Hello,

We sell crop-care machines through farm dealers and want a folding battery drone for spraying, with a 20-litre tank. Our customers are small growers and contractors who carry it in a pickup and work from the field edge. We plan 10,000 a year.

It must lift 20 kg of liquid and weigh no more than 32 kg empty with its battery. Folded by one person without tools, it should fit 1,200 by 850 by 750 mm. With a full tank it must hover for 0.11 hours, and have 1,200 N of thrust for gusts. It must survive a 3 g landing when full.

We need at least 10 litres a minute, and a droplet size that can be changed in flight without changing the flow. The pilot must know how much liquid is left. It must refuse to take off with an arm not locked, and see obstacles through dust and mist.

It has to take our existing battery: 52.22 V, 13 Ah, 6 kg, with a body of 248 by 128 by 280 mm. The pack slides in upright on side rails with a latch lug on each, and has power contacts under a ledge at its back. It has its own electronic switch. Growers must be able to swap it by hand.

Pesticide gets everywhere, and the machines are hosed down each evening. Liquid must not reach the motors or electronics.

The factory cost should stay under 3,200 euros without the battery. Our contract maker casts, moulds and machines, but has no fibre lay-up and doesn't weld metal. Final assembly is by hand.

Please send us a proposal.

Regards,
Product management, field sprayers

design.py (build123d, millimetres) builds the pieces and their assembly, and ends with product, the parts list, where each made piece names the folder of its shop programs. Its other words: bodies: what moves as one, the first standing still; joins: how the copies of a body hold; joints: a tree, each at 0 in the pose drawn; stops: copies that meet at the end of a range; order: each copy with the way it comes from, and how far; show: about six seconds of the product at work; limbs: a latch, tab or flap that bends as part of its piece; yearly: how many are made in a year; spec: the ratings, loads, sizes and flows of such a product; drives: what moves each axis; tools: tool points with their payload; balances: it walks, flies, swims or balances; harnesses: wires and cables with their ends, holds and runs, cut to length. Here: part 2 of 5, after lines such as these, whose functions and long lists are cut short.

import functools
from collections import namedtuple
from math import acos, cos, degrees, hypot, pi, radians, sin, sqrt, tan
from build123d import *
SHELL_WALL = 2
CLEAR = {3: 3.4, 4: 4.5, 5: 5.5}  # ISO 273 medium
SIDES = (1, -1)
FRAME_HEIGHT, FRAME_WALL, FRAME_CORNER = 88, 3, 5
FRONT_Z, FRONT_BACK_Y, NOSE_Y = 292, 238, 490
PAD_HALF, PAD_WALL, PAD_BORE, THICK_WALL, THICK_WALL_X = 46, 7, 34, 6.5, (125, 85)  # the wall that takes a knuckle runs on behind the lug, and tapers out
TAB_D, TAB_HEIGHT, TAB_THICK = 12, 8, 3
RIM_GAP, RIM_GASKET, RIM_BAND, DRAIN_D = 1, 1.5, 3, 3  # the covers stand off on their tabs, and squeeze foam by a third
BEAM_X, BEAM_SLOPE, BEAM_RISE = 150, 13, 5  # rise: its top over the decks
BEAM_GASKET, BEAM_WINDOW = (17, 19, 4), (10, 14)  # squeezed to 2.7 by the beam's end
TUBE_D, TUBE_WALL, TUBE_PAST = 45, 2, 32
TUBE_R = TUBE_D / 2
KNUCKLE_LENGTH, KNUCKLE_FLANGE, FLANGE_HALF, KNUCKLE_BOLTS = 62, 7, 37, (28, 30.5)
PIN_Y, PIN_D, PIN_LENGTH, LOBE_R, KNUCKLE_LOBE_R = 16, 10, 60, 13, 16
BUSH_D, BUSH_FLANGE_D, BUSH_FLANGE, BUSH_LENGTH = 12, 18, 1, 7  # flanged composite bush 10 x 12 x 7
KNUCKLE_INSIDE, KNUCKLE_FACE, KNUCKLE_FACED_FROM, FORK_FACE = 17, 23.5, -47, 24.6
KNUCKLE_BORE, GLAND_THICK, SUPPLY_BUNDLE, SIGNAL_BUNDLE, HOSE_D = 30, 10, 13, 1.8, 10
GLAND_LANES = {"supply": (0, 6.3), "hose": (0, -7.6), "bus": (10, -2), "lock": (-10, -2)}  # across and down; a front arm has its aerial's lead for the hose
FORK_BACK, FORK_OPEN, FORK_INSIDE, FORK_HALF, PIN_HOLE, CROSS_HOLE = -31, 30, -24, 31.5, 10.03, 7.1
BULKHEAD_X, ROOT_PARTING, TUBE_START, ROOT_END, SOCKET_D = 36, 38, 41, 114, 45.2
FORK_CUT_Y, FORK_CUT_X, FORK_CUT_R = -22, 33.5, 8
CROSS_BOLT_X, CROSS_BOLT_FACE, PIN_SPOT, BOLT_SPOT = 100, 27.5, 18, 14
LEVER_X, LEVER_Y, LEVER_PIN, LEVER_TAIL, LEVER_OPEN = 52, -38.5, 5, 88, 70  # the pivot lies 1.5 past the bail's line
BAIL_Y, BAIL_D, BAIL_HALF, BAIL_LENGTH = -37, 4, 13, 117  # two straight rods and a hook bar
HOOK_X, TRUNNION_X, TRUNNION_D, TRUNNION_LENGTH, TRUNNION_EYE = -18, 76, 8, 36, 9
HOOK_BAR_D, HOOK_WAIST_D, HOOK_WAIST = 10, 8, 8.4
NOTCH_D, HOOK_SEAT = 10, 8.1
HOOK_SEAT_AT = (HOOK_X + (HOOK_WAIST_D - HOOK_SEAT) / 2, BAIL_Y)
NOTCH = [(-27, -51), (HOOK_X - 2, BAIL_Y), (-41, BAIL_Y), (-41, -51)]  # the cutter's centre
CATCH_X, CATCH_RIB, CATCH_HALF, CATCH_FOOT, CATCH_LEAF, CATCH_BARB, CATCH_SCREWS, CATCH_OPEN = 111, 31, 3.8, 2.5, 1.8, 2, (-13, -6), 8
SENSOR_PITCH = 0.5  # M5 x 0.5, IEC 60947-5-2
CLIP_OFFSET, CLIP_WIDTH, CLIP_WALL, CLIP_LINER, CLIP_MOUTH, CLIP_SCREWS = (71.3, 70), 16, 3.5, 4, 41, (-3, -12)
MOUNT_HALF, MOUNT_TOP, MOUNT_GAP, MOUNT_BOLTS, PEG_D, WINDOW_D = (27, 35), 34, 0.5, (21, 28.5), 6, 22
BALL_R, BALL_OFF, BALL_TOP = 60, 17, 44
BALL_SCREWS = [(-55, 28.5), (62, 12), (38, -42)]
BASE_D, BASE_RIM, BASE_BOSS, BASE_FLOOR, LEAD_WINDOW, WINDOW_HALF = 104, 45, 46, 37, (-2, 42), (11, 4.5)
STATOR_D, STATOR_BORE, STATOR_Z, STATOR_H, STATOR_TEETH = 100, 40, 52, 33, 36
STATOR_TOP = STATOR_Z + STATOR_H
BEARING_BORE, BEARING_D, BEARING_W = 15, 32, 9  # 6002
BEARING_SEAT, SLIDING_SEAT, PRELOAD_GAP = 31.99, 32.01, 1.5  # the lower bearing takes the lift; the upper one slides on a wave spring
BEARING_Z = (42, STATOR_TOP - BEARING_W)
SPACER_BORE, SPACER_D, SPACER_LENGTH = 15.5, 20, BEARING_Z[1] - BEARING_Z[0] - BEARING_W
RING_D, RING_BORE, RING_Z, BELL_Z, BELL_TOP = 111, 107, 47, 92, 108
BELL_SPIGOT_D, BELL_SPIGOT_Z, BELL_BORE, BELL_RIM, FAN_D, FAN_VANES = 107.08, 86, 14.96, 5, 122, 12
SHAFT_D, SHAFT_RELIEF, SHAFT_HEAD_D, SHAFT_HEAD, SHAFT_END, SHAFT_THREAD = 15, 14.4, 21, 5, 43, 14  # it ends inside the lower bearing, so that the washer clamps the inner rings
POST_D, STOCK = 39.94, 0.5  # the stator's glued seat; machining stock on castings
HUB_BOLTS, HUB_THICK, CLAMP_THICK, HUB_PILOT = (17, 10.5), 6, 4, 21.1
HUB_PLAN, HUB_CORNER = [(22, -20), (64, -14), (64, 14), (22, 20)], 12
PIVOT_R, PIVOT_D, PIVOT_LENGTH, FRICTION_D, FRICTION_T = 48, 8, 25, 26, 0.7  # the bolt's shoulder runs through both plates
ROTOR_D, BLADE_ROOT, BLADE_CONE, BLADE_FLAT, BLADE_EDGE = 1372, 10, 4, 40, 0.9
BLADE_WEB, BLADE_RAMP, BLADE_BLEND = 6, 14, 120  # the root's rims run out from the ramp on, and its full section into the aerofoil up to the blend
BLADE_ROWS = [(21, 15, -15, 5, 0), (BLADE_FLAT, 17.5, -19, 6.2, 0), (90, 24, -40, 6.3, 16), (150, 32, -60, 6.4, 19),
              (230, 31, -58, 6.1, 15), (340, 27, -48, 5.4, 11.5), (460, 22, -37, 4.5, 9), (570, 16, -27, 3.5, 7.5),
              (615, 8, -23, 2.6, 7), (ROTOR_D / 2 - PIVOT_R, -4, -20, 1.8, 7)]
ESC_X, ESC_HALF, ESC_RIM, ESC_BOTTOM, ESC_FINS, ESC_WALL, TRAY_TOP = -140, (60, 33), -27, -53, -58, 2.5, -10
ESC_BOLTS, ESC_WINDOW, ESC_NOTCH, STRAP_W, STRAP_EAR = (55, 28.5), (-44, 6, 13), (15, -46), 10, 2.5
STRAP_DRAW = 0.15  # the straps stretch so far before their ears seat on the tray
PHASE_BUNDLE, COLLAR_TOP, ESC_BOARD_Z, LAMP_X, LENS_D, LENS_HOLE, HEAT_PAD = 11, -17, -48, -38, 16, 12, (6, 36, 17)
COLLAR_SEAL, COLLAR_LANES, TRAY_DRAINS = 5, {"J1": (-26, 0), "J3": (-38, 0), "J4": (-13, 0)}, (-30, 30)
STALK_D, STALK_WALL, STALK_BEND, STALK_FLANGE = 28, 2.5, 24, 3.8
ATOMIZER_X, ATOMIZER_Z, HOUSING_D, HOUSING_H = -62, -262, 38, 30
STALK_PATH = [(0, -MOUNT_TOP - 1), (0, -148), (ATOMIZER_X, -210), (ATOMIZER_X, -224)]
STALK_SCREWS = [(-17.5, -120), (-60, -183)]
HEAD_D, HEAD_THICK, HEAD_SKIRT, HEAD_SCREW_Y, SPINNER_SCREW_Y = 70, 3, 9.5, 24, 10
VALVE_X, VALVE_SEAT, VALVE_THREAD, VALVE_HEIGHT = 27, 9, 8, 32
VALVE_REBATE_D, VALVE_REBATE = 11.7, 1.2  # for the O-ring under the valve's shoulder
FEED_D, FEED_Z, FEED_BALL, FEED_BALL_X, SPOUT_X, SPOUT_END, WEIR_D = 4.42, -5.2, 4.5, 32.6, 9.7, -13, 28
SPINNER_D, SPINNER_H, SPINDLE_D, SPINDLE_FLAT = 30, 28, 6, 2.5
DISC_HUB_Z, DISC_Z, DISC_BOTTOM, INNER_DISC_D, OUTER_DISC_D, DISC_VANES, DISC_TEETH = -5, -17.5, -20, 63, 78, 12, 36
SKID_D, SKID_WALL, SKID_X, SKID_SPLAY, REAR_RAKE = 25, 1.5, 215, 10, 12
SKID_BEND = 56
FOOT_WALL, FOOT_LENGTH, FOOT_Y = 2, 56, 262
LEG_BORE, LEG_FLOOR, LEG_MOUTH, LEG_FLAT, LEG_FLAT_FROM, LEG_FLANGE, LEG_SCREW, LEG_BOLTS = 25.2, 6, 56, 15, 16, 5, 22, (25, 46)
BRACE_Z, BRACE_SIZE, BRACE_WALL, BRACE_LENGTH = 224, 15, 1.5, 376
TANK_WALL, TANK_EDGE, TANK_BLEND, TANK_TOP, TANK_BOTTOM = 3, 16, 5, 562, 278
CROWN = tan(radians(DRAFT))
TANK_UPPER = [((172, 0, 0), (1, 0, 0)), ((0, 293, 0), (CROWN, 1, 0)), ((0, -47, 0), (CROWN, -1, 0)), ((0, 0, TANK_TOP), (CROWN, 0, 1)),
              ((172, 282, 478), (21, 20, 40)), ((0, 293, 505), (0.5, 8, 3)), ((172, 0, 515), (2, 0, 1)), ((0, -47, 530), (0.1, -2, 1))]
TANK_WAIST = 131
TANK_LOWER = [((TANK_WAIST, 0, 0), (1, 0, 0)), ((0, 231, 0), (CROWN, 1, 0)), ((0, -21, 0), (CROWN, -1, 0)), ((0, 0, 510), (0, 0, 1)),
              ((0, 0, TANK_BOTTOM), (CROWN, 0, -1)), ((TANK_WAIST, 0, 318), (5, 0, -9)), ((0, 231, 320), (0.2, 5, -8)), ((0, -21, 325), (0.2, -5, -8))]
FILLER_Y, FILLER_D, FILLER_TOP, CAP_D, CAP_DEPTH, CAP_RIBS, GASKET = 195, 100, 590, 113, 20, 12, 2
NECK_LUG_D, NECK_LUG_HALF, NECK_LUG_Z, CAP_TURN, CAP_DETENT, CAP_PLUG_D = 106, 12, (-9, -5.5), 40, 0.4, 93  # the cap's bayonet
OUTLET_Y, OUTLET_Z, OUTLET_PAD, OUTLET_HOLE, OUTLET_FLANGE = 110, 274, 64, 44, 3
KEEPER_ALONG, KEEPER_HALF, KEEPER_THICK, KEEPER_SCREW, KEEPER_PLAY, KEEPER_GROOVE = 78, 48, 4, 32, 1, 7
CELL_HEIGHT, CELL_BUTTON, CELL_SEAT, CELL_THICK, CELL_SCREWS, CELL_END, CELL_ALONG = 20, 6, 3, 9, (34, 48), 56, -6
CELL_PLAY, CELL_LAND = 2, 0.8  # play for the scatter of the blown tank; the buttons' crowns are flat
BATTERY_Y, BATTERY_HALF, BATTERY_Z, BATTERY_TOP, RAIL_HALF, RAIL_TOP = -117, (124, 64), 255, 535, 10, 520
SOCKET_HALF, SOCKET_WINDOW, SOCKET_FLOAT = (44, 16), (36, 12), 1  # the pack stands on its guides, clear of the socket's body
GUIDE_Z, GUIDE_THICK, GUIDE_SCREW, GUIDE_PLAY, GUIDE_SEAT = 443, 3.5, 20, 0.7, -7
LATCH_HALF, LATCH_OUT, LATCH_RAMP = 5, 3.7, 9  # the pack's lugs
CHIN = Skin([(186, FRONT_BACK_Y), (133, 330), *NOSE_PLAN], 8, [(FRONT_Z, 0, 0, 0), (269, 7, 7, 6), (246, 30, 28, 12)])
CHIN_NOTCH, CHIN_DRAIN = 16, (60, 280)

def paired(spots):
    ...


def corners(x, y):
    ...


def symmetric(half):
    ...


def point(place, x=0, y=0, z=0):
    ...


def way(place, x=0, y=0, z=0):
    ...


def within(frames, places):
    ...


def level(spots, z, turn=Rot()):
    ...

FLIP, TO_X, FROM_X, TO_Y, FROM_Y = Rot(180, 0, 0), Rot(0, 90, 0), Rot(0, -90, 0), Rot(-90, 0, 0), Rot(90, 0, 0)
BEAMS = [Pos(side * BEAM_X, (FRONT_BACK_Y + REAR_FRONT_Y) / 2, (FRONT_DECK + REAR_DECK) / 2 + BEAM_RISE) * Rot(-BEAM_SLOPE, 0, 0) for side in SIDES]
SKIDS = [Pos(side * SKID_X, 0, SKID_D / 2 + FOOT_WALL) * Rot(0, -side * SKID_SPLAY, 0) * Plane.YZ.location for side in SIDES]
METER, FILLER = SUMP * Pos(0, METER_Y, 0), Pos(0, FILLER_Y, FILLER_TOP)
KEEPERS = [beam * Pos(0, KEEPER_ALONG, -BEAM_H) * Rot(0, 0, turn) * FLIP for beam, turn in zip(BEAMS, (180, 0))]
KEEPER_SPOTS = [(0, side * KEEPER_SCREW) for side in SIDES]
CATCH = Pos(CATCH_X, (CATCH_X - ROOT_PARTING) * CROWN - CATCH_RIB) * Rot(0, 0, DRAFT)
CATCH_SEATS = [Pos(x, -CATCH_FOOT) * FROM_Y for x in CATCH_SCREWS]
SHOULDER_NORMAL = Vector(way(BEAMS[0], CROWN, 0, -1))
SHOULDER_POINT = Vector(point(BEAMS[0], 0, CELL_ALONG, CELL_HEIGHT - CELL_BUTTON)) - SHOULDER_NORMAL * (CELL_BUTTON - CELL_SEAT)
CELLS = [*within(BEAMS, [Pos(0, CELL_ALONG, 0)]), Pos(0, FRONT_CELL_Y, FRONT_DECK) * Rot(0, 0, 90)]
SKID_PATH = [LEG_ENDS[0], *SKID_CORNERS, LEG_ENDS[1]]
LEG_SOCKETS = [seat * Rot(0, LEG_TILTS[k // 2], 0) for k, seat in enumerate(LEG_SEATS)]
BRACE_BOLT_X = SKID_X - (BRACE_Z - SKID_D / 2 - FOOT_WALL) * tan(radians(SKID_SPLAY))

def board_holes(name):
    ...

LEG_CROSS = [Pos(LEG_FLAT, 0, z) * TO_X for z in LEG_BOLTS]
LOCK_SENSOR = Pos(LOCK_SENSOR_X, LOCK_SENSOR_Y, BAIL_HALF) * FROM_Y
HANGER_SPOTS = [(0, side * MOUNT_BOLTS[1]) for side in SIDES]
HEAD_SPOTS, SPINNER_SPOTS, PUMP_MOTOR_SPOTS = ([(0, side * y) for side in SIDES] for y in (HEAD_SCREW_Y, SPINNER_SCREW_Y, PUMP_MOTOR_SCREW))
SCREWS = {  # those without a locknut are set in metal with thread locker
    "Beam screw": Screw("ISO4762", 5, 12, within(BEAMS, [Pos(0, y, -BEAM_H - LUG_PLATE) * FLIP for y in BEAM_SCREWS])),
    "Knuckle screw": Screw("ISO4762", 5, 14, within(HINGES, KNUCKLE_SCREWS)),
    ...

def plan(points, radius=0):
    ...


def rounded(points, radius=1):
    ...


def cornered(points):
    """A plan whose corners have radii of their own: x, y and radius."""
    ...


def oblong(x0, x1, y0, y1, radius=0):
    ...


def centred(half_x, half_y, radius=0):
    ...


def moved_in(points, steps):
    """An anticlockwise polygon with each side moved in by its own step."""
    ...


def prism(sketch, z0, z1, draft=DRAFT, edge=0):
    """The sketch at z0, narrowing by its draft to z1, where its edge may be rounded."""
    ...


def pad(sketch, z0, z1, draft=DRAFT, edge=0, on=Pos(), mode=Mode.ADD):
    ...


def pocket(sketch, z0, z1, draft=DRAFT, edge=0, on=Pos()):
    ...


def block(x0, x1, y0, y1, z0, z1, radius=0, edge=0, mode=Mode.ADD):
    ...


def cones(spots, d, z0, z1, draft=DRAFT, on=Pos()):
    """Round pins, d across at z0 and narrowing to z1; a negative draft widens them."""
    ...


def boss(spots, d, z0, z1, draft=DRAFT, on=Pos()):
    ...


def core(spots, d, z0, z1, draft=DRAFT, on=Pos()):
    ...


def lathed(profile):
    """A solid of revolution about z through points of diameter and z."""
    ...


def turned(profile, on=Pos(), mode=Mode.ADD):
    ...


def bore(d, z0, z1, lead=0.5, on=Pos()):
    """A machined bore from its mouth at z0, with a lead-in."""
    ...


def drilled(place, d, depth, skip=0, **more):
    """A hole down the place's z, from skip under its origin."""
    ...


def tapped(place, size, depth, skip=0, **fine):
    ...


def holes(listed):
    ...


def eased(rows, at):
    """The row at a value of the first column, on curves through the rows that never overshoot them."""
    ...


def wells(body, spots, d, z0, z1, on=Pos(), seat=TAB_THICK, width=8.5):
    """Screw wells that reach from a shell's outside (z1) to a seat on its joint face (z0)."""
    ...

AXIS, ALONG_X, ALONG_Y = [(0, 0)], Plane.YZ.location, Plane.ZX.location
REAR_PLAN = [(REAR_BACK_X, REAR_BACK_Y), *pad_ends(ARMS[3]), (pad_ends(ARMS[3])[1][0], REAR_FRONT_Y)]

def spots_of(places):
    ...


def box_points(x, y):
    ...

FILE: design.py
def gasket_plans(name):
    """Outline and windows, as corners with their radii, and thickness. The chin's is open where its grommet sits."""
    if name == "beam":
        return box_points(*BEAM_GASKET[:2]), [box_points(*BEAM_WINDOW)], BEAM_GASKET[2]
    if name == "socket":
        return box_points(*SOCKET_HALF), [box_points(*SOCKET_WINDOW)], RIM_GASKET
    if name == "bay":
        outline = moved_in(symmetric(REAR_PLAN), [0, 0, 3, 0, 3, 0, 0, 0])
        return rounded(outline, FRAME_CORNER), [rounded(moved_in(outline, [RIM_BAND + 1] * len(outline)))], RIM_GASKET
    outline = symmetric(CHIN.half)
    inside = moved_in(outline, [RIM_BAND] * len(outline))
    ends = rounded([(CHIN_NOTCH, FRONT_BACK_Y + RIM_BAND), (CHIN_NOTCH, FRONT_BACK_Y)])
    return [*ends, *rounded(outline, CHIN.corner), *((-x, y, r) for x, y, r in ends[::-1]), *rounded(inside[::-1], CHIN.corner - RIM_BAND)], [], RIM_GASKET


def make_gasket(name):
    """Closed-cell EPDM foam, self-adhesive on its underside."""
    outline, windows, thick = gasket_plans(name)
    with BuildPart() as gasket:
        with BuildSketch():
            add(cornered(outline))
            for window in windows:
                add(cornered(window), mode=Mode.SUBTRACT)
        extrude(amount=thick)
    return gasket.part


def make_battery_guide():
    """z points at the battery, y up. The pack's rail slides between two ribs onto a seat, and its square-topped lug snaps 3 deep into the tongue's window.
    No pull frees it: the thumbs spread both tongues while the fingers lift the handle."""
    catch, slot, high = RAIL_TOP - GUIDE_Z + GUIDE_PLAY, RAIL_HALF + GUIDE_PLAY, 11.5
    with BuildPart() as guide:
        pad(plan(symmetric([(26, -13), (26, 14), (17, 24), (17, 40), (11, 46), (11, catch + 18)]), 3), 0, GUIDE_THICK)
        pad(plan([(-slot - 2.8, 38), (-slot - 2.8, GUIDE_SEAT - 3.5), (slot + 2.8, GUIDE_SEAT - 3.5), (slot + 2.8, 38),
                  (slot, 38), (slot, GUIDE_SEAT), (-slot, GUIDE_SEAT), (-slot, 38)], 0.6), GUIDE_THICK, high)
        pocket(oblong(-LATCH_HALF - 1, LATCH_HALF + 1, catch - LATCH_RAMP - 2, catch, 0.6), GUIDE_THICK, 0)
        core(paired([(GUIDE_SCREW, 0)]), CLEAR[4] + 0.2, GUIDE_THICK, 0)
    return guide.part


def make_tank_keeper():
    """x points at the tank, z down. Its edge stands free in a groove of the tank, so that it takes no weight from the cells
    and stops a hop before the buttons leave their seats."""
    reach = BEAM_X - TANK_WAIST + KEEPER_GROOVE - CELL_PLAY
    with BuildPart() as keeper:
        pad(plan([(-9, -KEEPER_SCREW - 8), (reach, -KEEPER_HALF), (reach, KEEPER_HALF), (-9, KEEPER_SCREW + 8)], 3), 0, KEEPER_THICK)
        core(KEEPER_SPOTS, CLEAR[5] + 0.1, KEEPER_THICK, 0)
    return keeper.part


CLIP_HOLES = [drilled(Pos(0, y, 0) * FROM_X, CLEAR[4], CLIP_WALL) for y in CLIP_SCREWS]


def clip_mouth(width):
    return plan([(0, -width / 2), (40, -width / 2 - 1), (40, width / 2 + 1), (0, width / 2)])


def make_arm_clip(cast=False):
    """Two struts carry a springy jaw, which snaps over the folded tube."""
    (x, y), low, high, seat = CLIP_OFFSET, -CLIP_WIDTH / 2, CLIP_WIDTH / 2, TUBE_D + 2 * CLIP_LINER
    struts = [(1, 1), (x - 3, y - 20), (x - 20, y - 3), (1, 22)]
    with BuildPart() as clip:
        pad(plan(struts), low, high, 0.7)
        pocket(plan(moved_in(struts, [CLIP_WALL, -1, CLIP_WALL, 1])), low, high, -0.7)
        pad(oblong(0, CLIP_WALL, -18, 23), low, high, 0.7)
        boss([CLIP_OFFSET], seat + 2 * CLIP_WALL, low, high, 0.7)
        core([CLIP_OFFSET], seat - 0.2, low, high, -0.7)
        pocket(clip_mouth(TUBE_D + 3), low, high, -0.7, on=Pos(x, y))
        if not cast:
            holes(CLIP_HOLES)
    return clip.part


def make_clip_liner():
    with BuildPart() as liner:
        with BuildSketch():
            Circle(TUBE_R + CLIP_LINER)
            Circle(TUBE_R, mode=Mode.SUBTRACT)
            add(clip_mouth(CLIP_MOUTH), mode=Mode.SUBTRACT)
        extrude(amount=CLIP_WIDTH / 2, both=True)
    return liner.part


# ---------------------------------------------------------------- landing gear

def leg_socket_holes(tilt):
    flange = [Rot(0, -tilt, 0) * Pos(0, side * LEG_SCREW, 0) * FLIP for side in SIDES]
    return [drilled(place, CLEAR[5], LEG_FLANGE + 1) for place in flange] + [drilled(place, CROSS_HOLE, 2 * LEG_FLAT + 1) for place in LEG_CROSS]


def make_leg_socket(tilt, cast=False):
    """z runs down the leg; the flange lies askew by the leg's tilt."""
    seat = Plane(Rot(0, -tilt, 0))
    with BuildPart() as socket:
        pad(centred(20, LEG_SCREW + 7, 13), -8, 16)
        split(bisect_by=seat.offset(LEG_FLANGE), keep=Keep.BOTTOM)
        boss(AXIS, 35, -8, LEG_MOUTH)
        split(bisect_by=seat, keep=Keep.TOP)
        core(AXIS, LEG_BORE - 2 * STOCK, LEG_MOUTH, LEG_FLOOR + STOCK)
        core(AXIS, 18, LEG_FLOOR + STOCK, -8, 3)
        if not cast:
            bore(LEG_BORE, LEG_MOUTH, LEG_FLOOR)
            for side in SIDES:
                block(side * LEG_FLAT, side * 25, -15, 15, LEG_FLAT_FROM, LEG_MOUTH, mode=Mode.SUBTRACT)
            holes(leg_socket_holes(tilt))
    return socket.part


def skid_holes(k):
    bolts = within([SKIDS[k].inverse() * socket for socket in LEG_SOCKETS[k::2]], LEG_CROSS)
    brace = SKIDS[k].inverse() * SCREWS["Brace bolt"].places[k]
    return [drilled(place, CROSS_HOLE, SKID_D + 2, LEG_FLAT - SKID_D / 2 - 0.5) for place in bolts] + [drilled(brace, CROSS_HOLE, SKID_D + 2, -0.5)]


def make_skid(k):
    with BuildPart() as skid:
        with BuildLine() as path:
            FilletPolyline(*SKID_PATH, radius=SKID_BEND)
        with BuildSketch(Plane(SKID_PATH[0], z_dir=(0, -1, 0))):
            Circle(SKID_D / 2)
            Circle(SKID_D / 2 - SKID_WALL, mode=Mode.SUBTRACT)
        sweep(path=path.wire())
        holes(skid_holes(k))
    return skid.part


BRACE_HOLES = [drilled(Pos(side * BRACE_BOLT_X, BRACE_SIZE / 2, 0) * TO_Y, CROSS_HOLE, BRACE_SIZE + 1) for side in SIDES]


def make_cross_brace():
    with BuildPart() as brace:
        with BuildSketch(Plane.YZ):
            RectangleRounded(BRACE_SIZE, BRACE_SIZE, 2 * BRACE_WALL)
            RectangleRounded(BRACE_SIZE - 2 * BRACE_WALL, BRACE_SIZE - 2 * BRACE_WALL, BRACE_WALL, mode=Mode.SUBTRACT)
        extrude(amount=BRACE_LENGTH / 2, both=True)
        holes(BRACE_HOLES)
    return brace.part


def make_foot():
    with BuildPart() as foot:
        with BuildSketch(Plane.YZ):
            Circle(SKID_D / 2 + FOOT_WALL)
            Circle(SKID_D / 2, mode=Mode.SUBTRACT)
            Polygon((0, 0), (40, 20), (-40, 20), align=None, mode=Mode.SUBTRACT)
        extrude(amount=FOOT_LENGTH / 2, both=True)
    return foot.part


# ---------------------------------------------------------------- hinge and lock

def trim_to_lobe(toward, radius):
    """Takes away what lies past the stop face, but for the round end about the pin."""
    with BuildSketch(mode=Mode.PRIVATE) as waste:
        add(oblong(0, toward * 20, -50, 50))
        with Locations((-toward, PIN_Y)):
            Circle(radius, mode=Mode.SUBTRACT)
    extrude(waste.sketch, 40, both=True, mode=Mode.SUBTRACT)


SENSOR_HOLE = [tapped(LOCK_SENSOR, 5, 10, 3, pitch=SENSOR_PITCH)]


def make_hinge_knuckle(cast=False):
    back, front, edge = -KNUCKLE_LENGTH, KNUCKLE_FLANGE - KNUCKLE_LENGTH, PIN_Y + KNUCKLE_LOBE_R + 1
    with BuildPart() as knuckle:
        pad(cornered([(FORK_BACK, -25, 6), (edge, -25, 2), (edge, 25, 2), (FORK_BACK, 25, 6)]), front, KNUCKLE_LOBE_R, on=ALONG_X)
        pocket(oblong(FORK_INSIDE - 1, 45, -KNUCKLE_INSIDE, KNUCKLE_INSIDE, 3), KNUCKLE_LOBE_R, front, on=ALONG_X)
        pad(centred(FLANGE_HALF, FLANGE_HALF, 8), back, front, 2, on=ALONG_X)
        pad(oblong(-43, -26, -4.5, 4.5, 2), back, -2, on=ALONG_X)  # the rib that the bail hooks into
        pocket(oblong(-37, -25.5, -1.8, 1.8, 1.5), back, back + 12, 2, on=ALONG_X)
        core([(-27, side * 20.5) for side in SIDES], 4.5, back, front + 4, 4, ALONG_X)
        for side in SIDES:
            pocket(centred(27, 1.5), back, back + 2, 4, on=ALONG_X * Pos(0, side * 20.5))
        boss(AXIS, PAD_BORE - 0.3, back, back - 3, 3, ALONG_X)  # pilot
        core(AXIS, KNUCKLE_BORE, front, back - 3, 2, ALONG_X)
        core(corners(*KNUCKLE_BOLTS), 6, back, front, 2, ALONG_X)
        trim_to_lobe(1, KNUCKLE_LOBE_R)
        if not cast:
            for side in SIDES:
                block(KNUCKLE_FACED_FROM, 20, -40, 40, side * KNUCKLE_FACE, side * 30, mode=Mode.SUBTRACT)
                bore(BUSH_D, side * KNUCKLE_FACE, 0, 0.4, Pos(0, PIN_Y))
            with BuildSketch():
                Polygon(*NOTCH, align=None)
                offset(amount=NOTCH_D / 2)
            extrude(amount=6, both=True, mode=Mode.SUBTRACT)
            core([HOOK_SEAT_AT], HOOK_SEAT, -6, 6, 0)
            holes(SENSOR_HOLE)
    return knuckle.part


def make_hinge_gland(rear):
    """Shuts the knuckle's bore and grips the leads, so that folding doesn't pull at their plugs. A knife slit leads to each hole"""
    sizes = {"supply": SUPPLY_BUNDLE, "hose": HOSE_D if rear else SIGNAL_BUNDLE, "bus": SIGNAL_BUNDLE, "lock": SIGNAL_BUNDLE}
    with BuildPart() as gland:
        boss(AXIS, KNUCKLE_BORE, GLAND_THICK, 0, 2)
        for lead, d in sizes.items():
            core([GLAND_LANES[lead]], d, GLAND_THICK, 0)
    return gland.part


ROOT_HOLES = [drilled(Pos(LEVER_X, LEVER_Y, 4), LEVER_PIN - 0.2, 10, ream=LEVER_PIN - 0.03), *(tapped(CATCH * seat, 3, 4.5, CATCH_FOOT) for seat in CATCH_SEATS)]


def make_arm_root(cast=False):
    with BuildPart() as root:
        fork = oblong(FORK_BACK, FORK_OPEN, -FORK_HALF, FORK_HALF, 5)
        pad(fork, ROOT_PARTING, -LOBE_R, on=ALONG_X)
        pad(fork, ROOT_PARTING, TUBE_START, 20, on=ALONG_X)
        pocket(oblong(FORK_INSIDE - 1, 45, STOCK - FORK_FACE, FORK_FACE - STOCK, 4), -LOBE_R, BULKHEAD_X, on=ALONG_X)
        boss(AXIS, 54, ROOT_PARTING, ROOT_END, on=ALONG_X)
        pad(centred(7.5, 29.2, 3), ROOT_PARTING, CROSS_BOLT_X + 9, on=ALONG_X)  # ribs for the cross bolt
        pad(oblong(LEVER_Y - 5, -22, -4, 4, 2), ROOT_PARTING, LEVER_X + 6, on=ALONG_X)  # the lever's lug
        pad(oblong(-CATCH_RIB, -22, -4.2, 4.2, 2), ROOT_PARTING, CATCH_X + 2, on=ALONG_X)  # the catch's seat
        core(AXIS, SOCKET_D - STOCK, ROOT_END, TUBE_START + STOCK, on=ALONG_X)
        core(AXIS, 39, TUBE_START + STOCK, BULKHEAD_X, 3, ALONG_X)
        trim_to_lobe(-1, LOBE_R)
        if not cast:
            bore(SOCKET_D, ROOT_END, TUBE_START, on=ALONG_X)
            pocket(oblong(FORK_CUT_Y, 50, -FORK_FACE, FORK_FACE, FORK_CUT_R), -LOBE_R, FORK_CUT_X, 0, on=ALONG_X)
            for side in SIDES:
                core([(0, PIN_Y)], PIN_SPOT, side * PIN_LENGTH / 2, side * 35, 0)
                core([(CROSS_BOLT_X, 0)], BOLT_SPOT, side * CROSS_BOLT_FACE, side * 35, 0)
                bore(PIN_HOLE, side * PIN_LENGTH / 2, 0, 0.3, Pos(0, PIN_Y))
            core([(CROSS_BOLT_X, 0)], CROSS_HOLE, -35, 35, 0)
            holes(ROOT_HOLES)
    return root.part


LEVER_RIM = 9
LEVER_HOLES = [drilled(Pos(0, 0, 8), LEVER_PIN + 0.2, 17),
               drilled(Pos(TRUNNION_X - LEVER_X + (TRUNNION_EYE - TRUNNION_D) / 2, BAIL_Y - LEVER_Y, 8), TRUNNION_EYE, 17)]


def lever_channel():
    return ALONG_Y * prism(plan(symmetric([(4.8, -12), (4.8, 53), (9, 65), (9, LEVER_TAIL - 4)]), 1.5), LEVER_RIM, 2.5 - LEVER_RIM, 2)


def make_lock_lever(cast=False):
    """A channel astride the lug; its heel lies on the tube when the lock is past centre."""
    with BuildPart() as lever:
        pad(plan(symmetric([(7.8, -7), (7.8, 52), (12, 64), (12, LEVER_TAIL)]), 1.2), LEVER_RIM, -LEVER_RIM, on=ALONG_Y)
        add(lever_channel(), mode=Mode.SUBTRACT)
        pocket(oblong(-4.4, 4.4, -12, 3.1, 1), -LEVER_RIM, 2.5 - LEVER_RIM, 4, on=ALONG_Y)  # its end stops the open lever
        pocket(oblong(-4.8, 4.8, -0.3, 8, 1), -LEVER_RIM, 2.5 - LEVER_RIM, 3, on=Pos(CATCH_X - LEVER_X, 0) * ALONG_Y)  # for the catch
        pad(oblong(-6, 6, LEVER_TAIL - 4, LEVER_TAIL, 1), LEVER_RIM, -LEVER_Y - TUBE_R, 2, on=ALONG_Y)
        if not cast:
            holes(LEVER_HOLES)
    return lever.part


CATCH_HOLES = [drilled(seat, CLEAR[3], CATCH_FOOT + 1) for seat in CATCH_SEATS]


def make_lever_catch(cast=False):
    """A hook that snaps through the shut lever; a thumb pushes it toward the rotor before the lever can rise."""
    ledge, heel = LEVER_Y - LEVER_RIM - CATCH.position.Y - 0.3, CATCH_SCREWS[0] - 4
    outline = [(heel, 0), (heel, -CATCH_FOOT), (-1, -CATCH_FOOT), (0, -CATCH_FOOT - 1), (0, ledge), (-CATCH_BARB, ledge), (-CATCH_BARB, ledge - 1),
               (0.5, ledge - 8), (CATCH_LEAF, ledge - 8), (CATCH_LEAF, 0)]
    with BuildPart() as catch:
        for side in SIDES:
            pad(plan(outline), 0, side * CATCH_HALF, 0.6)
        if not cast:
            holes(CATCH_HOLES)
    return catch.part


ROD_SEATS = [Pos(TRUNNION_D / 2, 0, side * BAIL_HALF) * TO_X for side in SIDES]
TRUNNION_HOLES = [drilled(place, BAIL_D + 0.2, TRUNNION_D + 1) for place in ROD_SEATS]
HOOK_BAR_HOLES = [tapped(Pos(HOOK_BAR_D / 2, 0, side * BAIL_HALF) * TO_X, BAIL_D, HOOK_BAR_D + 2) for side in SIDES]


def make_lock_bar(d, listed):
    """The trunnion in the lever, or the hook bar's blank."""
    with BuildPart() as bar:
        Cylinder(d / 2, TRUNNION_LENGTH)
        chamfer(bar.edges().filter_by(GeomType.CIRCLE), 0.5)
        holes(listed)
    return bar.part


def make_hook_bar():
    """Its waist straddles the knuckle's hook, and so keeps a rod over the lock sensor."""
    floor, mouth = HOOK_WAIST / 2, (HOOK_WAIST + HOOK_BAR_D - HOOK_WAIST_D) / 2
    with BuildPart() as bar:
        add(make_lock_bar(HOOK_BAR_D, HOOK_BAR_HOLES))
        turned([(HOOK_WAIST_D, -floor), (HOOK_BAR_D, -mouth), (HOOK_BAR_D, mouth), (HOOK_WAIST_D, floor)], mode=Mode.SUBTRACT)
    return bar.part


def tube_window(inset=0):
    start, end, half = ESC_WINDOW
    return oblong(start + inset, end - inset, inset - half, half - inset, 5 - inset)


def make_arm_tube(arm):
    """Carbon tube, bought cut and drilled; drawn in its pod's frame."""
    start, own = KNUCKLE_LENGTH + TUBE_START - arm.length, arm.pod.inverse() * arm.hinge
    with BuildPart() as tube:
        with BuildSketch(Plane.YZ.offset(start)):
            Circle(TUBE_R)
            Circle(TUBE_R - TUBE_WALL, mode=Mode.SUBTRACT)
        extrude(amount=TUBE_PAST - start)
        core([(CROSS_BOLT_X, 0)], CROSS_HOLE, -30, 30, 0, own)
        core([(MOUNT_BOLTS[0], 0)], PEG_D + 0.2, -30, 30, 0)
        core(AXIS, WINDOW_D, 0, -30, 0)
        pocket(tube_window(), 0, -30, 0, on=Pos(ESC_X, 0))
    return tube.part


# ---------------------------------------------------------------- motor and rotor

MOUNT_HOLES = [tapped(place, 4, 11) for place in level(HANGER_SPOTS, MOUNT_TOP)]


def make_motor_mount(cast=False):
    """One half of the clamp. The upper one carries the motor, the lower one the stalk or aerial."""
    x, y = MOUNT_BOLTS
    with BuildPart() as mount:
        boss(AXIS, TUBE_D + 5, -40, 40, 0, ALONG_X)
        block(-40, 40, -40, 40, MOUNT_GAP, 3.5)
        pad(centred(*MOUNT_HALF, 6), MOUNT_GAP, MOUNT_TOP, mode=Mode.INTERSECT)
        for side in SIDES:
            pad(centred(1.6, y), MOUNT_GAP, MOUNT_TOP - 1, on=Pos(side * x, 0))
            pad(centred(x, 1.6), MOUNT_GAP, MOUNT_TOP - 1, on=Pos(0, side * y))
        boss(corners(x, y), 11.5, MOUNT_GAP, MOUNT_TOP)
        boss(HANGER_SPOTS, 9, MOUNT_GAP, MOUNT_TOP)
        core(AXIS, TUBE_D, -40, 40, 0, ALONG_X)
        boss([(x, 0)], PEG_D, TUBE_R + 1, TUBE_R - TUBE_WALL, 2)  # keys the pod to the tube
        core(corners(x, y), 6.6, MOUNT_GAP, MOUNT_TOP)
        core(AXIS, WINDOW_D + 2, TUBE_R + 4, 15, 3)
        if not cast:
            holes(MOUNT_HOLES)
    return mount.part


BASE_HOLES = [tapped(place, 5, 14) for place in level(corners(*MOUNT_BOLTS), MOUNT_TOP, FLIP)]


def make_motor_base(cast=False):
    floor, shoulder, spring_seat = BASE_FLOOR, BEARING_Z[0] + BEARING_W, BEARING_Z[1] - PRELOAD_GAP
    with BuildPart() as base:
        boss(AXIS, BASE_D, MOUNT_TOP, BASE_RIM)
        core(AXIS, BASE_D - 4.5, BASE_RIM, floor, 3)
        boss(AXIS, 44, floor, STATOR_Z)
        boss(AXIS, 42, STATOR_Z, STATOR_TOP)
        boss(corners(*MOUNT_BOLTS), 10.5, floor, BASE_BOSS, 2)
        for x, y in corners(*MOUNT_BOLTS):
            pad(oblong(20, 51, -1.5, 1.5), floor, BASE_RIM - 1, 2, on=Plane((0, 0, 0), (x, y, 0)).location)
        pocket(centred(*WINDOW_HALF, 4), floor, MOUNT_TOP, 3, on=Pos(*LEAD_WINDOW))
        core(AXIS, BEARING_D - 2 * STOCK, MOUNT_TOP, shoulder - STOCK, 1.5)
        core(AXIS, BEARING_D - 2 * STOCK, STATOR_TOP, spring_seat + STOCK, 2)
        core(AXIS, 29.6, spring_seat + STOCK, shoulder - STOCK, 1.5)
        if not cast:
            turned([(POST_D, STATOR_Z), (46, STATOR_Z), (46, STATOR_TOP), (POST_D - 1, STATOR_TOP), (POST_D, STATOR_TOP - 0.5)], mode=Mode.SUBTRACT)
            bore(BEARING_SEAT, MOUNT_TOP, shoulder)
            bore(SLIDING_SEAT, STATOR_TOP, spring_seat)
            holes(BASE_HOLES)
    return base.part


def make_motor_grommet():
    """Lines the base's window round the phase leads."""
    x, y = WINDOW_HALF
    with BuildPart() as grommet:
        pad(centred(x + 1.2, y + 1.2, 5.2), 1.2, 0, 3)
        pad(centred(x, y, 4), 0, -3.5, 3)
        pocket(centred(x - 1, y - 1, 3), 1.2, -3.5, 3)
    return grommet.part


def make_bearing_spacer():
    """Between the inner rings, so that the end screw doesn't clamp through the balls."""
    with BuildPart() as spacer:
        turned([(SPACER_BORE, 0), (SPACER_D, 0), (SPACER_D, SPACER_LENGTH), (SPACER_BORE, SPACER_LENGTH)])
    return spacer.part


BELL_HOLES = [tapped(place, 5, 18) for place in level(corners(*HUB_BOLTS), BELL_TOP)]


def make_motor_bell(cast=False):
    """The rotor's lid. Its vanes fling air outward and draw it up through the windings; two are left out under the blade bolts."""
    # With ring, magnets and shaft it is balanced in two planes to ISO 21940 G6.3; the dabs of epoxy putty are left out
    deck, top = BELL_Z + 3, BELL_TOP + STOCK
    with BuildPart() as bell:
        boss(AXIS, FAN_D + 2 * STOCK, BELL_Z, BELL_Z + BELL_RIM, 2)
        core(AXIS, FAN_D - 7, BELL_Z + BELL_RIM, deck, 10)
        boss(AXIS, RING_BORE + 3 * STOCK, BELL_Z, BELL_SPIGOT_Z, 2)
        core(AXIS, RING_BORE - 5, BELL_SPIGOT_Z, BELL_Z, 3)
        boss(AXIS, 25, deck, top, 2)
        boss(AXIS, 20.4, BELL_Z, STATOR_TOP - STOCK, 2)
        boss(corners(*HUB_BOLTS), 10.5, deck, top, 2)
        vane = prism(oblong(11, FAN_D / 2 - 1, -1.5, 1.5), deck, BELL_TOP - 2, 2).split(Plane((12, 0, BELL_TOP - 2.5), z_dir=(1, 0, 7)), Keep.BOTTOM)
        with Locations([Rot(0, 0, 360 * n / FAN_VANES) for n in range(FAN_VANES) if 2 * n % FAN_VANES]):
            add(vane)
        core(spots_of(PolarLocations(34, FAN_VANES, 180 / FAN_VANES)), 9, deck, BELL_Z, 5)
        core(corners(*HUB_BOLTS), 3.9, top, deck)
        core(AXIS, BELL_BORE - STOCK, top, STATOR_TOP - STOCK, 1.5)
        if not cast:
            turned([(BELL_SPIGOT_D, BELL_Z), (FAN_D, BELL_Z), (FAN_D, BELL_TOP), (FAN_D + 2, BELL_TOP), (FAN_D + 2, STATOR_TOP - 1), (0, STATOR_TOP - 1),
                    (0, STATOR_TOP), (BELL_SPIGOT_D - 3, STATOR_TOP), (BELL_SPIGOT_D, BELL_SPIGOT_Z + 0.5)], mode=Mode.SUBTRACT)
            core(AXIS, RING_D, BELL_TOP, top, 0)
            bore(BELL_BORE, STATOR_TOP, BELL_TOP, 0.3)
            holes(BELL_HOLES)
    return bell.part


def make_rotor_ring():
    with BuildPart() as ring:
        turned([(RING_BORE, RING_Z), (RING_D, RING_Z), (RING_D, BELL_Z - 0.3), (RING_D - 0.6, BELL_Z), (RING_BORE + 0.8, BELL_Z), (RING_BORE, BELL_Z - 0.4)])
    return ring.part


SHAFT_PROFILE = [(SHAFT_D - 1, SHAFT_END), (SHAFT_D, SHAFT_END + 1), (SHAFT_D, BELL_TOP), (SHAFT_HEAD_D, BELL_TOP),
                 (SHAFT_HEAD_D, BELL_TOP + SHAFT_HEAD - 0.5), (SHAFT_HEAD_D - 1, BELL_TOP + SHAFT_HEAD)]
SHAFT_HOLE = tapped(Pos(0, 0, SHAFT_END) * FLIP, 6, SHAFT_THREAD)


def make_motor_shaft():
    with BuildPart() as shaft:
        turned([(0, SHAFT_END), *SHAFT_PROFILE, (0, BELL_TOP + SHAFT_HEAD)])
        turned([(SHAFT_RELIEF, BELL_TOP - 2), (SHAFT_D + 1, BELL_TOP - 2), (SHAFT_D + 1, BELL_TOP), (SHAFT_RELIEF, BELL_TOP)], mode=Mode.SUBTRACT)
        holes([SHAFT_HOLE])
    return shaft.part


def pivot_holes(thick):
    return [drilled(place, PIVOT_D - 0.2, thick + 1, ream=PIVOT_D + 0.03) for place in level(paired([(PIVOT_R, 0)]), thick)]


HUB_HOLES = [*(drilled(place, CLEAR[5], HUB_THICK + 1) for place in level(corners(*HUB_BOLTS), HUB_THICK)), *pivot_holes(HUB_THICK),
             drilled(Pos(0, 0, HUB_THICK), 21, HUB_THICK + 1, ream=HUB_PILOT)]
CLAMP_WINDOW, CLAMP_PORT = 20, 9.5  # the hub screws pass the ports, so that a rotor comes off whole
CLAMP_HOLES = [*pivot_holes(CLAMP_THICK), *(drilled(place, CLAMP_PORT, CLAMP_THICK + 1) for place in level(corners(*HUB_BOLTS), CLAMP_THICK))]


def make_hub_plate():
    with BuildPart() as plate:
        extrude(plan(symmetric(HUB_PLAN), HUB_CORNER), HUB_THICK)
        holes(HUB_HOLES)
    return plate.part


def make_clamp_plate():
    with BuildPart() as plate:
        extrude(plan(symmetric(HUB_PLAN), HUB_CORNER), CLAMP_THICK)
        Hole(CLAMP_WINDOW / 2)
        holes(CLAMP_HOLES)
    return plate.part


BLADE_STATIONS = [BLADE_ROWS[0][0], *(BLADE_FLAT + (BLADE_ROWS[-1][0] - BLADE_FLAT) * k / 34 for k in range(35))]

def blade_point(span, share, face, hand):
    """A point at a share of the chord, on the upper (1) or lower (-1) face of a cambered NACA section, or on its chord (0)."""
    _, lead, trail, thick, pitch = eased(BLADE_ROWS, span)
    y, out = lead + (trail - lead) * share, max(span - BLADE_FLAT, 0)
    z = (hypot(out, 20) - 20) * tan(radians(BLADE_CONE)) + y * tan(radians(pitch))
    if face:
        form = 5 * (0.2969 * sqrt(share) - 0.126 * share - 0.3516 * share ** 2 + 0.2843 * share ** 3 - 0.1036 * share ** 4)
        form += (sqrt(1 - (2 * share - 1) ** 4) / 2 - form) * (1 + cos(pi * min(out / (BLADE_BLEND - BLADE_FLAT), 1))) / 2
        z += face * (form * thick + share * BLADE_EDGE / 2) + 0.14 * share * (1 - share) * (lead - trail) * min(pitch / 7, 1)
    return Vector(span, hand * y, z)


def make_blade(hand):
    """hand: 1 for a rotor that turns anticlockwise. The root's web runs into the neck without a step, 26 MPa at 5 kN of pull;
    blades are weighed and paired within 0.3 g."""
    steps, sections = 10, []
    for span in BLADE_STATIONS:
        points = [blade_point(span, (1 - cos(k * pi / steps)) / 2, 1 if k > 0 else -1, hand) for k in range(-steps, steps + 1)]
        sections.append(Wire([Edge.make_spline(points, parameters=list(range(len(points)))), Edge.make_line(points[-1], points[0])]))
    with BuildPart() as blade:
        add(Solid.make_loft(sections))
        with BuildSketch(mode=Mode.PRIVATE) as root:
            add([oblong(-16, 20, -16, 16, 12), oblong(0, BLADE_FLAT - 2, -16, 16, 3)])
        with BuildSketch(mode=Mode.PRIVATE) as coring:
            add(oblong(-13.5, BLADE_FLAT + 10, -13.5, 13.5, 9.5))
            Circle(PIVOT_D / 2 + 3.5, mode=Mode.SUBTRACT)
            with PolarLocations(0, 2, 45, 180):
                Rectangle(60, 2.2, mode=Mode.SUBTRACT)
        half = prism(root.sketch, 0, BLADE_ROOT / 2, 1.5).split(Plane((BLADE_RAMP, 0, BLADE_ROOT / 2), z_dir=(1, 0, 8)), Keep.BOTTOM)
        half -= [prism(cell, BLADE_ROOT / 2, BLADE_WEB / 2, 1.5) for cell in coring.faces()]
        add([half, half.mirror(Plane.XY)])
        Hole(PIVOT_D / 2 + 0.1)
    return blade.part


def ball(inset=0):
    with BuildPart(mode=Mode.PRIVATE) as body:
        with BuildSketch(Plane.YZ):
            with Locations((-BALL_OFF, 0)):
                Circle(BALL_R - inset)
            Rectangle(2 * BALL_OFF, 2 * (BALL_R - inset))
            add(oblong(-100, 0, -100, 100), mode=Mode.INTERSECT)
        revolve(axis=Axis.Z)
        split(bisect_by=Plane((0, 0, BALL_TOP - inset), z_dir=(0, CROWN, 1)), keep=Keep.BOTTOM)
    return body.part


def ball_openings():
    """For the motor, the stalk, the tube and the phase leads."""
    return [*cones(AXIS, BASE_D + 0.2, BALL_TOP - 4, BALL_TOP + 2, 0), *cones(AXIS, STALK_D + 0.4, 6 - BALL_R, -BALL_R - 2, 0),
            *cones(AXIS, TUBE_D, -55, -80, 0, ALONG_X), ALONG_Y * prism(oblong(-49, -10, -80, -42), -1, 17, 2)]


def make_pod_cover(side):
    """side: 1 for the half with the screw heads, -1 for the half that they bite into."""
    spots = [(z, x) for x, z in BALL_SCREWS]
    with BuildPart() as cover:
        add(ball())
        add(ball(SHELL_WALL), mode=Mode.SUBTRACT)
        split(bisect_by=Plane.ZX)
        add(ball_openings(), mode=Mode.SUBTRACT)
        wells(ball(SHELL_WALL / 2), spots, 3.8 if side > 0 else 2.9, 0, 70, ALONG_Y, TAB_THICK if side > 0 else 9, 7.4)
        if side < 0:
            mirror(about=Plane.ZX, mode=Mode.REPLACE)
    return cover.part


# ---------------------------------------------------------------- speed controller

CASE_HOLES = [*(tapped(place, 3, 8) for place in level(corners(*ESC_BOLTS), ESC_RIM)),
              *(tapped(place, 3, 5.5) for place in level(board_holes("Controller board"), ESC_BOARD_Z))]


def lead_notch():
    return prism(oblong(ESC_HALF[0] - 6, ESC_HALF[0] + 3, -ESC_NOTCH[0], ESC_NOTCH[0]), ESC_RIM, ESC_NOTCH[1], 3)


def make_controller_case(cast=False):
    floor, (x, y) = ESC_BOTTOM + ESC_WALL, ESC_HALF
    with BuildPart() as case:
        pad(centred(x, y, 6), ESC_RIM, ESC_BOTTOM, 1.5, 3)
        pocket(centred(x - 2, y - 2, 4), ESC_RIM, floor, 1.5, 1)
        boss(corners(*ESC_BOLTS), 7, floor, ESC_RIM, 0.6)
        boss(board_holes("Controller board"), 6.5, floor, ESC_BOARD_Z, 3)
        boss(board_holes("Controller board"), 7, ESC_BOTTOM, ESC_FINS, 3)
        fin = prism(oblong(-24, 55, -1.1, 1.1, 0.8), ESC_BOTTOM, ESC_FINS, 3)
        with GridLocations(0, 6, 1, 7):
            add(fin)
        core([(LAMP_X, 0)], LENS_HOLE + 0.1, ESC_BOTTOM, floor, 3)
        add(lead_notch(), mode=Mode.SUBTRACT)
        if not cast:
            holes(CASE_HOLES)
    return case.part


def make_controller_grommet():
    """Fills the case's notch round the phase leads, which are bedded in it with the lid's sealant; z points along them."""
    half, depth = ESC_NOTCH[0], ESC_RIM - ESC_NOTCH[1]
    with BuildPart() as grommet:
        with BuildSketch():
            Polygon(*symmetric([(half - depth * tan(radians(3)), -depth), (half, 0)]), align=None)
            with Locations((0, -PHASE_BUNDLE / 2)):
                Circle(PHASE_BUNDLE / 2, mode=Mode.SUBTRACT)
            Rectangle(7, 4, mode=Mode.SUBTRACT)
        extrude(amount=1.5, both=True)
    return grommet.part


def tray_drains():
    """Scuppers in both sides, down to the floor."""
    return [prism(oblong(x - 5, x + 5, side * ESC_HALF[1] - 4, side * ESC_HALF[1] + 4), TRAY_TOP, ESC_RIM + SHELL_WALL, 3) for x in TRAY_DRAINS for side in SIDES]


def make_controller_tray():
    """The case's lid, and its saddle on the tube."""
    floor, (x, y) = ESC_RIM + SHELL_WALL, ESC_HALF
    with BuildPart() as tray:
        pad(centred(x + 0.3, y + 0.3, 6), TRAY_TOP, ESC_RIM)
        pocket(centred(x - 1.7, y - 1.7, 4), TRAY_TOP, floor)
        for side in SIDES:
            pad(centred(1, ESC_BOLTS[1]), floor, TRAY_TOP, on=Pos(side * ESC_BOLTS[0], 0))
        boss(corners(*ESC_BOLTS), 8.2, floor, -STRAP_DRAW)
        core(AXIS, TUBE_D, -70, 70, 0, ALONG_X)
        core(corners(*ESC_BOLTS), 4.3, ESC_RIM, -STRAP_DRAW)
        pad(tube_window(), floor, COLLAR_TOP)  # keys it to the tube, and keeps the wires off the carbon's edge
        pocket(tube_window(1.5), COLLAR_TOP, ESC_RIM)
        add(tray_drains(), mode=Mode.SUBTRACT)
    return tray.part


def make_collar_seal(rear):
    """Bonded into the tray's collar round the leads; a rear one passes the atomizer's too. A knife slit leads to each hole"""
    sizes = {"J1": SUPPLY_BUNDLE - 0.4, "J3": SIGNAL_BUNDLE, **({"J4": 2.4} if rear else {})}
    with BuildPart() as seal:
        pad(tube_window(1.5), COLLAR_SEAL, 0)
        for ref, d in sizes.items():
            core([COLLAR_LANES[ref]], d, COLLAR_SEAL, 0)
    return seal.part


def make_controller_strap():
    with BuildPart() as strap:
        boss(AXIS, TUBE_D + 2 * SHELL_WALL, -10, 10, 0, ALONG_X)
        block(-10, 10, -40, 40, 0, STRAP_EAR)
        pad(centred(STRAP_W / 2, ESC_HALF[1], 3), 0, 30, mode=Mode.INTERSECT)
        core(AXIS, TUBE_D, -10, 10, 0, ALONG_X)
        core([(0, side * ESC_BOLTS[1]) for side in SIDES], CLEAR[3] + 0.1, 0, STRAP_EAR)
    return strap.part


def make_lamp_lens():
    with BuildPart() as lens:
        boss(AXIS, LENS_D, 0, -8, 3)
        fillet(lens.edges().sort_by(Axis.Z)[0], 4)
        boss(AXIS, LENS_HOLE, 0, 2, 3)
        core(AXIS, LENS_HOLE - 2.6, 2, -5.5, 2)
    return lens.part


# ---------------------------------------------------------------- stalk and atomizer

def stalk_body(inset=0):
    neck, housing = STALK_D - 2 * inset, HOUSING_D - 2 * inset
    with BuildPart(mode=Mode.PRIVATE) as body:
        with BuildLine(Plane.XZ) as path:
            FilletPolyline((0, STALK_PATH[0][1] + 2 * inset), *STALK_PATH[1:], radius=STALK_BEND)
        with BuildSketch(Plane((0, 0, STALK_PATH[0][1] + 2 * inset), (0, -1, 0))):
            Circle(neck / 2)
        sweep(path=path.line)
        turned([(0, STALK_PATH[-1][1]), (neck, STALK_PATH[-1][1]), (housing, ATOMIZER_Z + HOUSING_H), (housing, ATOMIZER_Z - inset), (0, ATOMIZER_Z - inset)],
               Pos(ATOMIZER_X, 0) * Rot(0, 0, -90))
    return body.part


def hose_exit():
    return cones([(ATOMIZER_X + VALVE_X, 0)], 15, -186, -222, 0)


def stalk_holes(side):
    return [drilled(Pos(0, side * MOUNT_BOLTS[1], 1 - MOUNT_TOP), CLEAR[4], 6)]


def head_screw_core(side, past=0):
    return cones([(ATOMIZER_X, side * HEAD_SCREW_Y)], 2.4, ATOMIZER_Z + 6.6, ATOMIZER_Z - 1 - past, 0)[0]


def make_stalk_half(side, cast=False):
    """side: 1 for the half with the screw heads. The hose and the motor's lead run inside."""
    spots, lean = [(z, x) for x, z in STALK_SCREWS], 0.22
    with BuildPart() as half:
        add(stalk_body())
        split(bisect_by=Plane.ZX)
        pad(oblong(-MOUNT_TOP - STALK_FLANGE - lean, lean - MOUNT_TOP, -15, 15, 1), 0, MOUNT_HALF[1], 0.5, on=ALONG_Y)
        pad(oblong(ATOMIZER_Z, ATOMIZER_Z + 6.5, ATOMIZER_X - 3.5, ATOMIZER_X + 3.5, 1), 17.5, HEAD_SCREW_Y + 4, 0.5, on=ALONG_Y)
        boss(spots, 8.5, 0, TAB_THICK if side > 0 else 7, on=ALONG_Y)
        add([stalk_body(STALK_WALL), *hose_exit()], mode=Mode.SUBTRACT)
        core(spots, 3.2 if side > 0 else 2.4, 0, 7, 0.5, ALONG_Y)
        core([(ATOMIZER_Z + 3.2, ATOMIZER_X)], 3, HOUSING_D / 2 - 4, HEAD_SCREW_Y - 3, on=ALONG_Y)
        add(head_screw_core(1), mode=Mode.SUBTRACT)
        if not cast:
            holes(stalk_holes(1))
        if side < 0:
            mirror(about=Plane.ZX, mode=Mode.REPLACE)
    return half.part


VALVE_HOLE = [tapped(Pos(VALVE_X, 0, VALVE_SEAT), 8, VALVE_THREAD + 2)]


def feed_passage(past=0):
    start, seat, end = SPOUT_X, VALVE_X + 2, HEAD_D / 2 + 1 + past
    return Pos(0, 0, FEED_Z) * TO_X * lathed([(0, start), (FEED_D - 0.6, start), (FEED_D, seat), (FEED_D, end), (0, end)])


def make_feed_head(cast=False):
    """From the valve a passage leads inward to a spout beside the disc's hub; a ball shuts its outer end."""
    with BuildPart() as head:
        boss(AXIS, HEAD_D, 0, -HEAD_SKIRT, 2)
        core(AXIS, HEAD_D - 5, -HEAD_SKIRT, -HEAD_THICK, 2)
        boss([(VALVE_X, 0)], 13, -HEAD_THICK, -HEAD_SKIRT, 2)
        boss([(VALVE_X, 0)], 14, 0, VALVE_SEAT)
        pad(oblong(SPOUT_X, HEAD_D / 2 - 1.5, -3.9, 3.9), -HEAD_THICK, -HEAD_SKIRT)
        boss([(SPOUT_X, 0)], 7.2, -HEAD_THICK, SPOUT_END, 0.6)
        core([(VALVE_X, 0)], 6.6, VALVE_SEAT, FEED_Z - 2.4, 0.6)
        core([(VALVE_X, 0)], VALVE_REBATE_D, VALVE_SEAT, VALVE_SEAT - VALVE_REBATE)
        core([(SPOUT_X, 0)], 4.2, SPOUT_END, FEED_Z + 2.2, 0.6)
        add(feed_passage(), mode=Mode.SUBTRACT)
        core(AXIS, 10, 0, -HEAD_THICK)
        core(HEAD_SPOTS + SPINNER_SPOTS, CLEAR[3], 0, -HEAD_THICK)
        if not cast:
            holes(VALVE_HOLE)
    return head.part


def flatted(play):
    with BuildSketch(mode=Mode.PRIVATE) as section:
        Circle(SPINDLE_D / 2 + play)
        add(oblong(SPINDLE_FLAT + play, 5, -5, 5), mode=Mode.SUBTRACT)
    return section.sketch


def make_inner_disc():
    """The liquid spreads round inside a weir, and spills over it evenly onto all the vanes."""
    with BuildPart() as disc:
        boss(AXIS, INNER_DISC_D, DISC_Z, DISC_Z + 2, 2)
        boss(AXIS, 11, DISC_Z, DISC_HUB_Z)
        turned([(WEIR_D, DISC_Z + 2), (WEIR_D + 3.4, DISC_Z + 2), (WEIR_D + 3, DISC_Z + 5), (WEIR_D + 0.4, DISC_Z + 5)], Rot(0, 0, 180 / DISC_VANES))
        vane = prism(oblong(WEIR_D / 2 + 0.6, INNER_DISC_D / 2 - 0.5, -0.7, 0.7), DISC_Z + 2, DISC_Z + 6, 2)
        with PolarLocations(0, DISC_VANES):
            add(vane)
        pocket(flatted(0.12), DISC_Z, DISC_HUB_Z, 0.55)
    return disc.part


def make_outer_disc():
    with BuildPart() as disc:
        boss(AXIS, OUTER_DISC_D, DISC_BOTTOM, DISC_Z, 2)
        tooth = prism(oblong(INNER_DISC_D / 2 + 3, OUTER_DISC_D / 2 - 1, -1, 1), DISC_Z, DISC_Z + 7, 2)
        with PolarLocations(0, DISC_TEETH):
            add(tooth)
        pocket(flatted(0.05), DISC_BOTTOM, DISC_Z, 0)
    return disc.part


# ---------------------------------------------------------------- tank and pumps

def faceted(facets, inset):
    with BuildPart(mode=Mode.PRIVATE) as body:
        Box(1500, 1500, 1500)
        for (x, y, z), (nx, ny, nz) in facets:
            for side in SIDES if nx else (1,):
                split(bisect_by=Plane((side * x, y, z), z_dir=(side * nx, ny, nz)).offset(-TANK_EDGE), keep=Keep.BOTTOM)
        offset(amount=TANK_EDGE - inset, kind=Kind.ARC)
    return body.part


def seat_groove(radius, blind):
    """A side groove is blind, and its round flanks place the tank fore and aft; the front one is wider than its button."""
    with BuildPart(mode=Mode.PRIVATE) as groove:
        if blind:
            boss(AXIS, 2 * radius, 0, 200, -0.6)
            Sphere(radius, arc_size2=0, align=(Align.CENTER, Align.CENTER, Align.MAX))
        else:
            with BuildSketch(mode=Mode.PRIVATE) as section:
                SlotCenterToCenter(CELL_BUTTON + 2 * CELL_PLAY, 2 * radius, 90)
            pad(section.sketch, 0, 200, -0.6)
    return groove.part


def keeper_groove(inset):
    half, wall = KEEPER_HALF + 2 * CELL_PLAY + inset, BEAM_X - TANK_WAIST
    mouth = oblong(-half, half, -8 - inset, KEEPER_THICK + KEEPER_PLAY + 0.3 + inset, 4.5 + inset)
    return ALONG_X * prism(mouth, wall - 1, wall + KEEPER_GROOVE + inset, 2.5, 2.5 + inset)


def tank_body(inset=0, past=0):
    """The tank's outside, or with inset the room in it; past lengthens the filler neck."""
    shoulder = Plane(SHOULDER_POINT, z_dir=way(BEAMS[0], z=1))
    with BuildPart(mode=Mode.PRIVATE) as body:
        add(faceted([*TANK_UPPER, (SHOULDER_POINT, SHOULDER_NORMAL)], inset))
        add(faceted(TANK_LOWER, inset))
        fillet([e for e in body.edges(Select.NEW) if abs(shoulder.to_local_coords(e.center()).Z) < 8], TANK_BLEND + inset)
        for cell, start, lower in ((CELLS[0], BEAM_X - CELL_PLAY / 2, 0), (CELLS[2], 0, CELL_LAND)):
            _, y, z = point(cell, z=CELL_HEIGHT - CELL_BUTTON - lower)
            groove = seat_groove(CELL_BUTTON + inset, start > 0)
            for side in SIDES:
                half = Pos(side * start, y, z) * Rot(0, side * 90, 0) * Rot(0, 0, 90 - side * 90) * groove
                floor = Plane(CELLS[side < 0] * Pos(-side * CELL_BUTTON / 2, 0, CELL_HEIGHT - CELL_LAND + inset) * Rot(0, -side * 0.6, 0))
                add(half.split(floor, Keep.BOTTOM) if start else half, mode=Mode.SUBTRACT)
        boss([(0, FILLER_Y)], FILLER_D - 2 * inset, TANK_TOP - 20, FILLER_TOP + past, 0)
        fillet(body.edges(Select.NEW), TANK_BLEND + inset)
        boss([(0, OUTLET_Y)], OUTLET_PAD - inset, OUTLET_Z + inset, TANK_BOTTOM + 10, -35)
        fillet(body.edges(Select.NEW), TANK_WALL + inset)
        add([place * keeper_groove(inset) for place in KEEPERS], mode=Mode.SUBTRACT)
        if not inset:
            fillet(body.edges(Select.NEW), TANK_WALL)
            for arc in neck_arcs(FILLER_D - 2, NECK_LUG_D, NECK_LUG_HALF):
                pad(arc, *NECK_LUG_Z, 0, on=FILLER)
        else:
            neck, middle = FILLER_D - 2 * inset, sum(NECK_LUG_Z) / 2
            sink = lathed([(neck - 1, middle - 3), (neck + 1.4, middle), (neck - 1, middle + 3)])  # the wall sinks behind the lugs
            add([FILLER * arc for arc in (sink & Box(2 * FILLER_D, 2 * NECK_LUG_HALF, 40)).solids()])
    return body.part
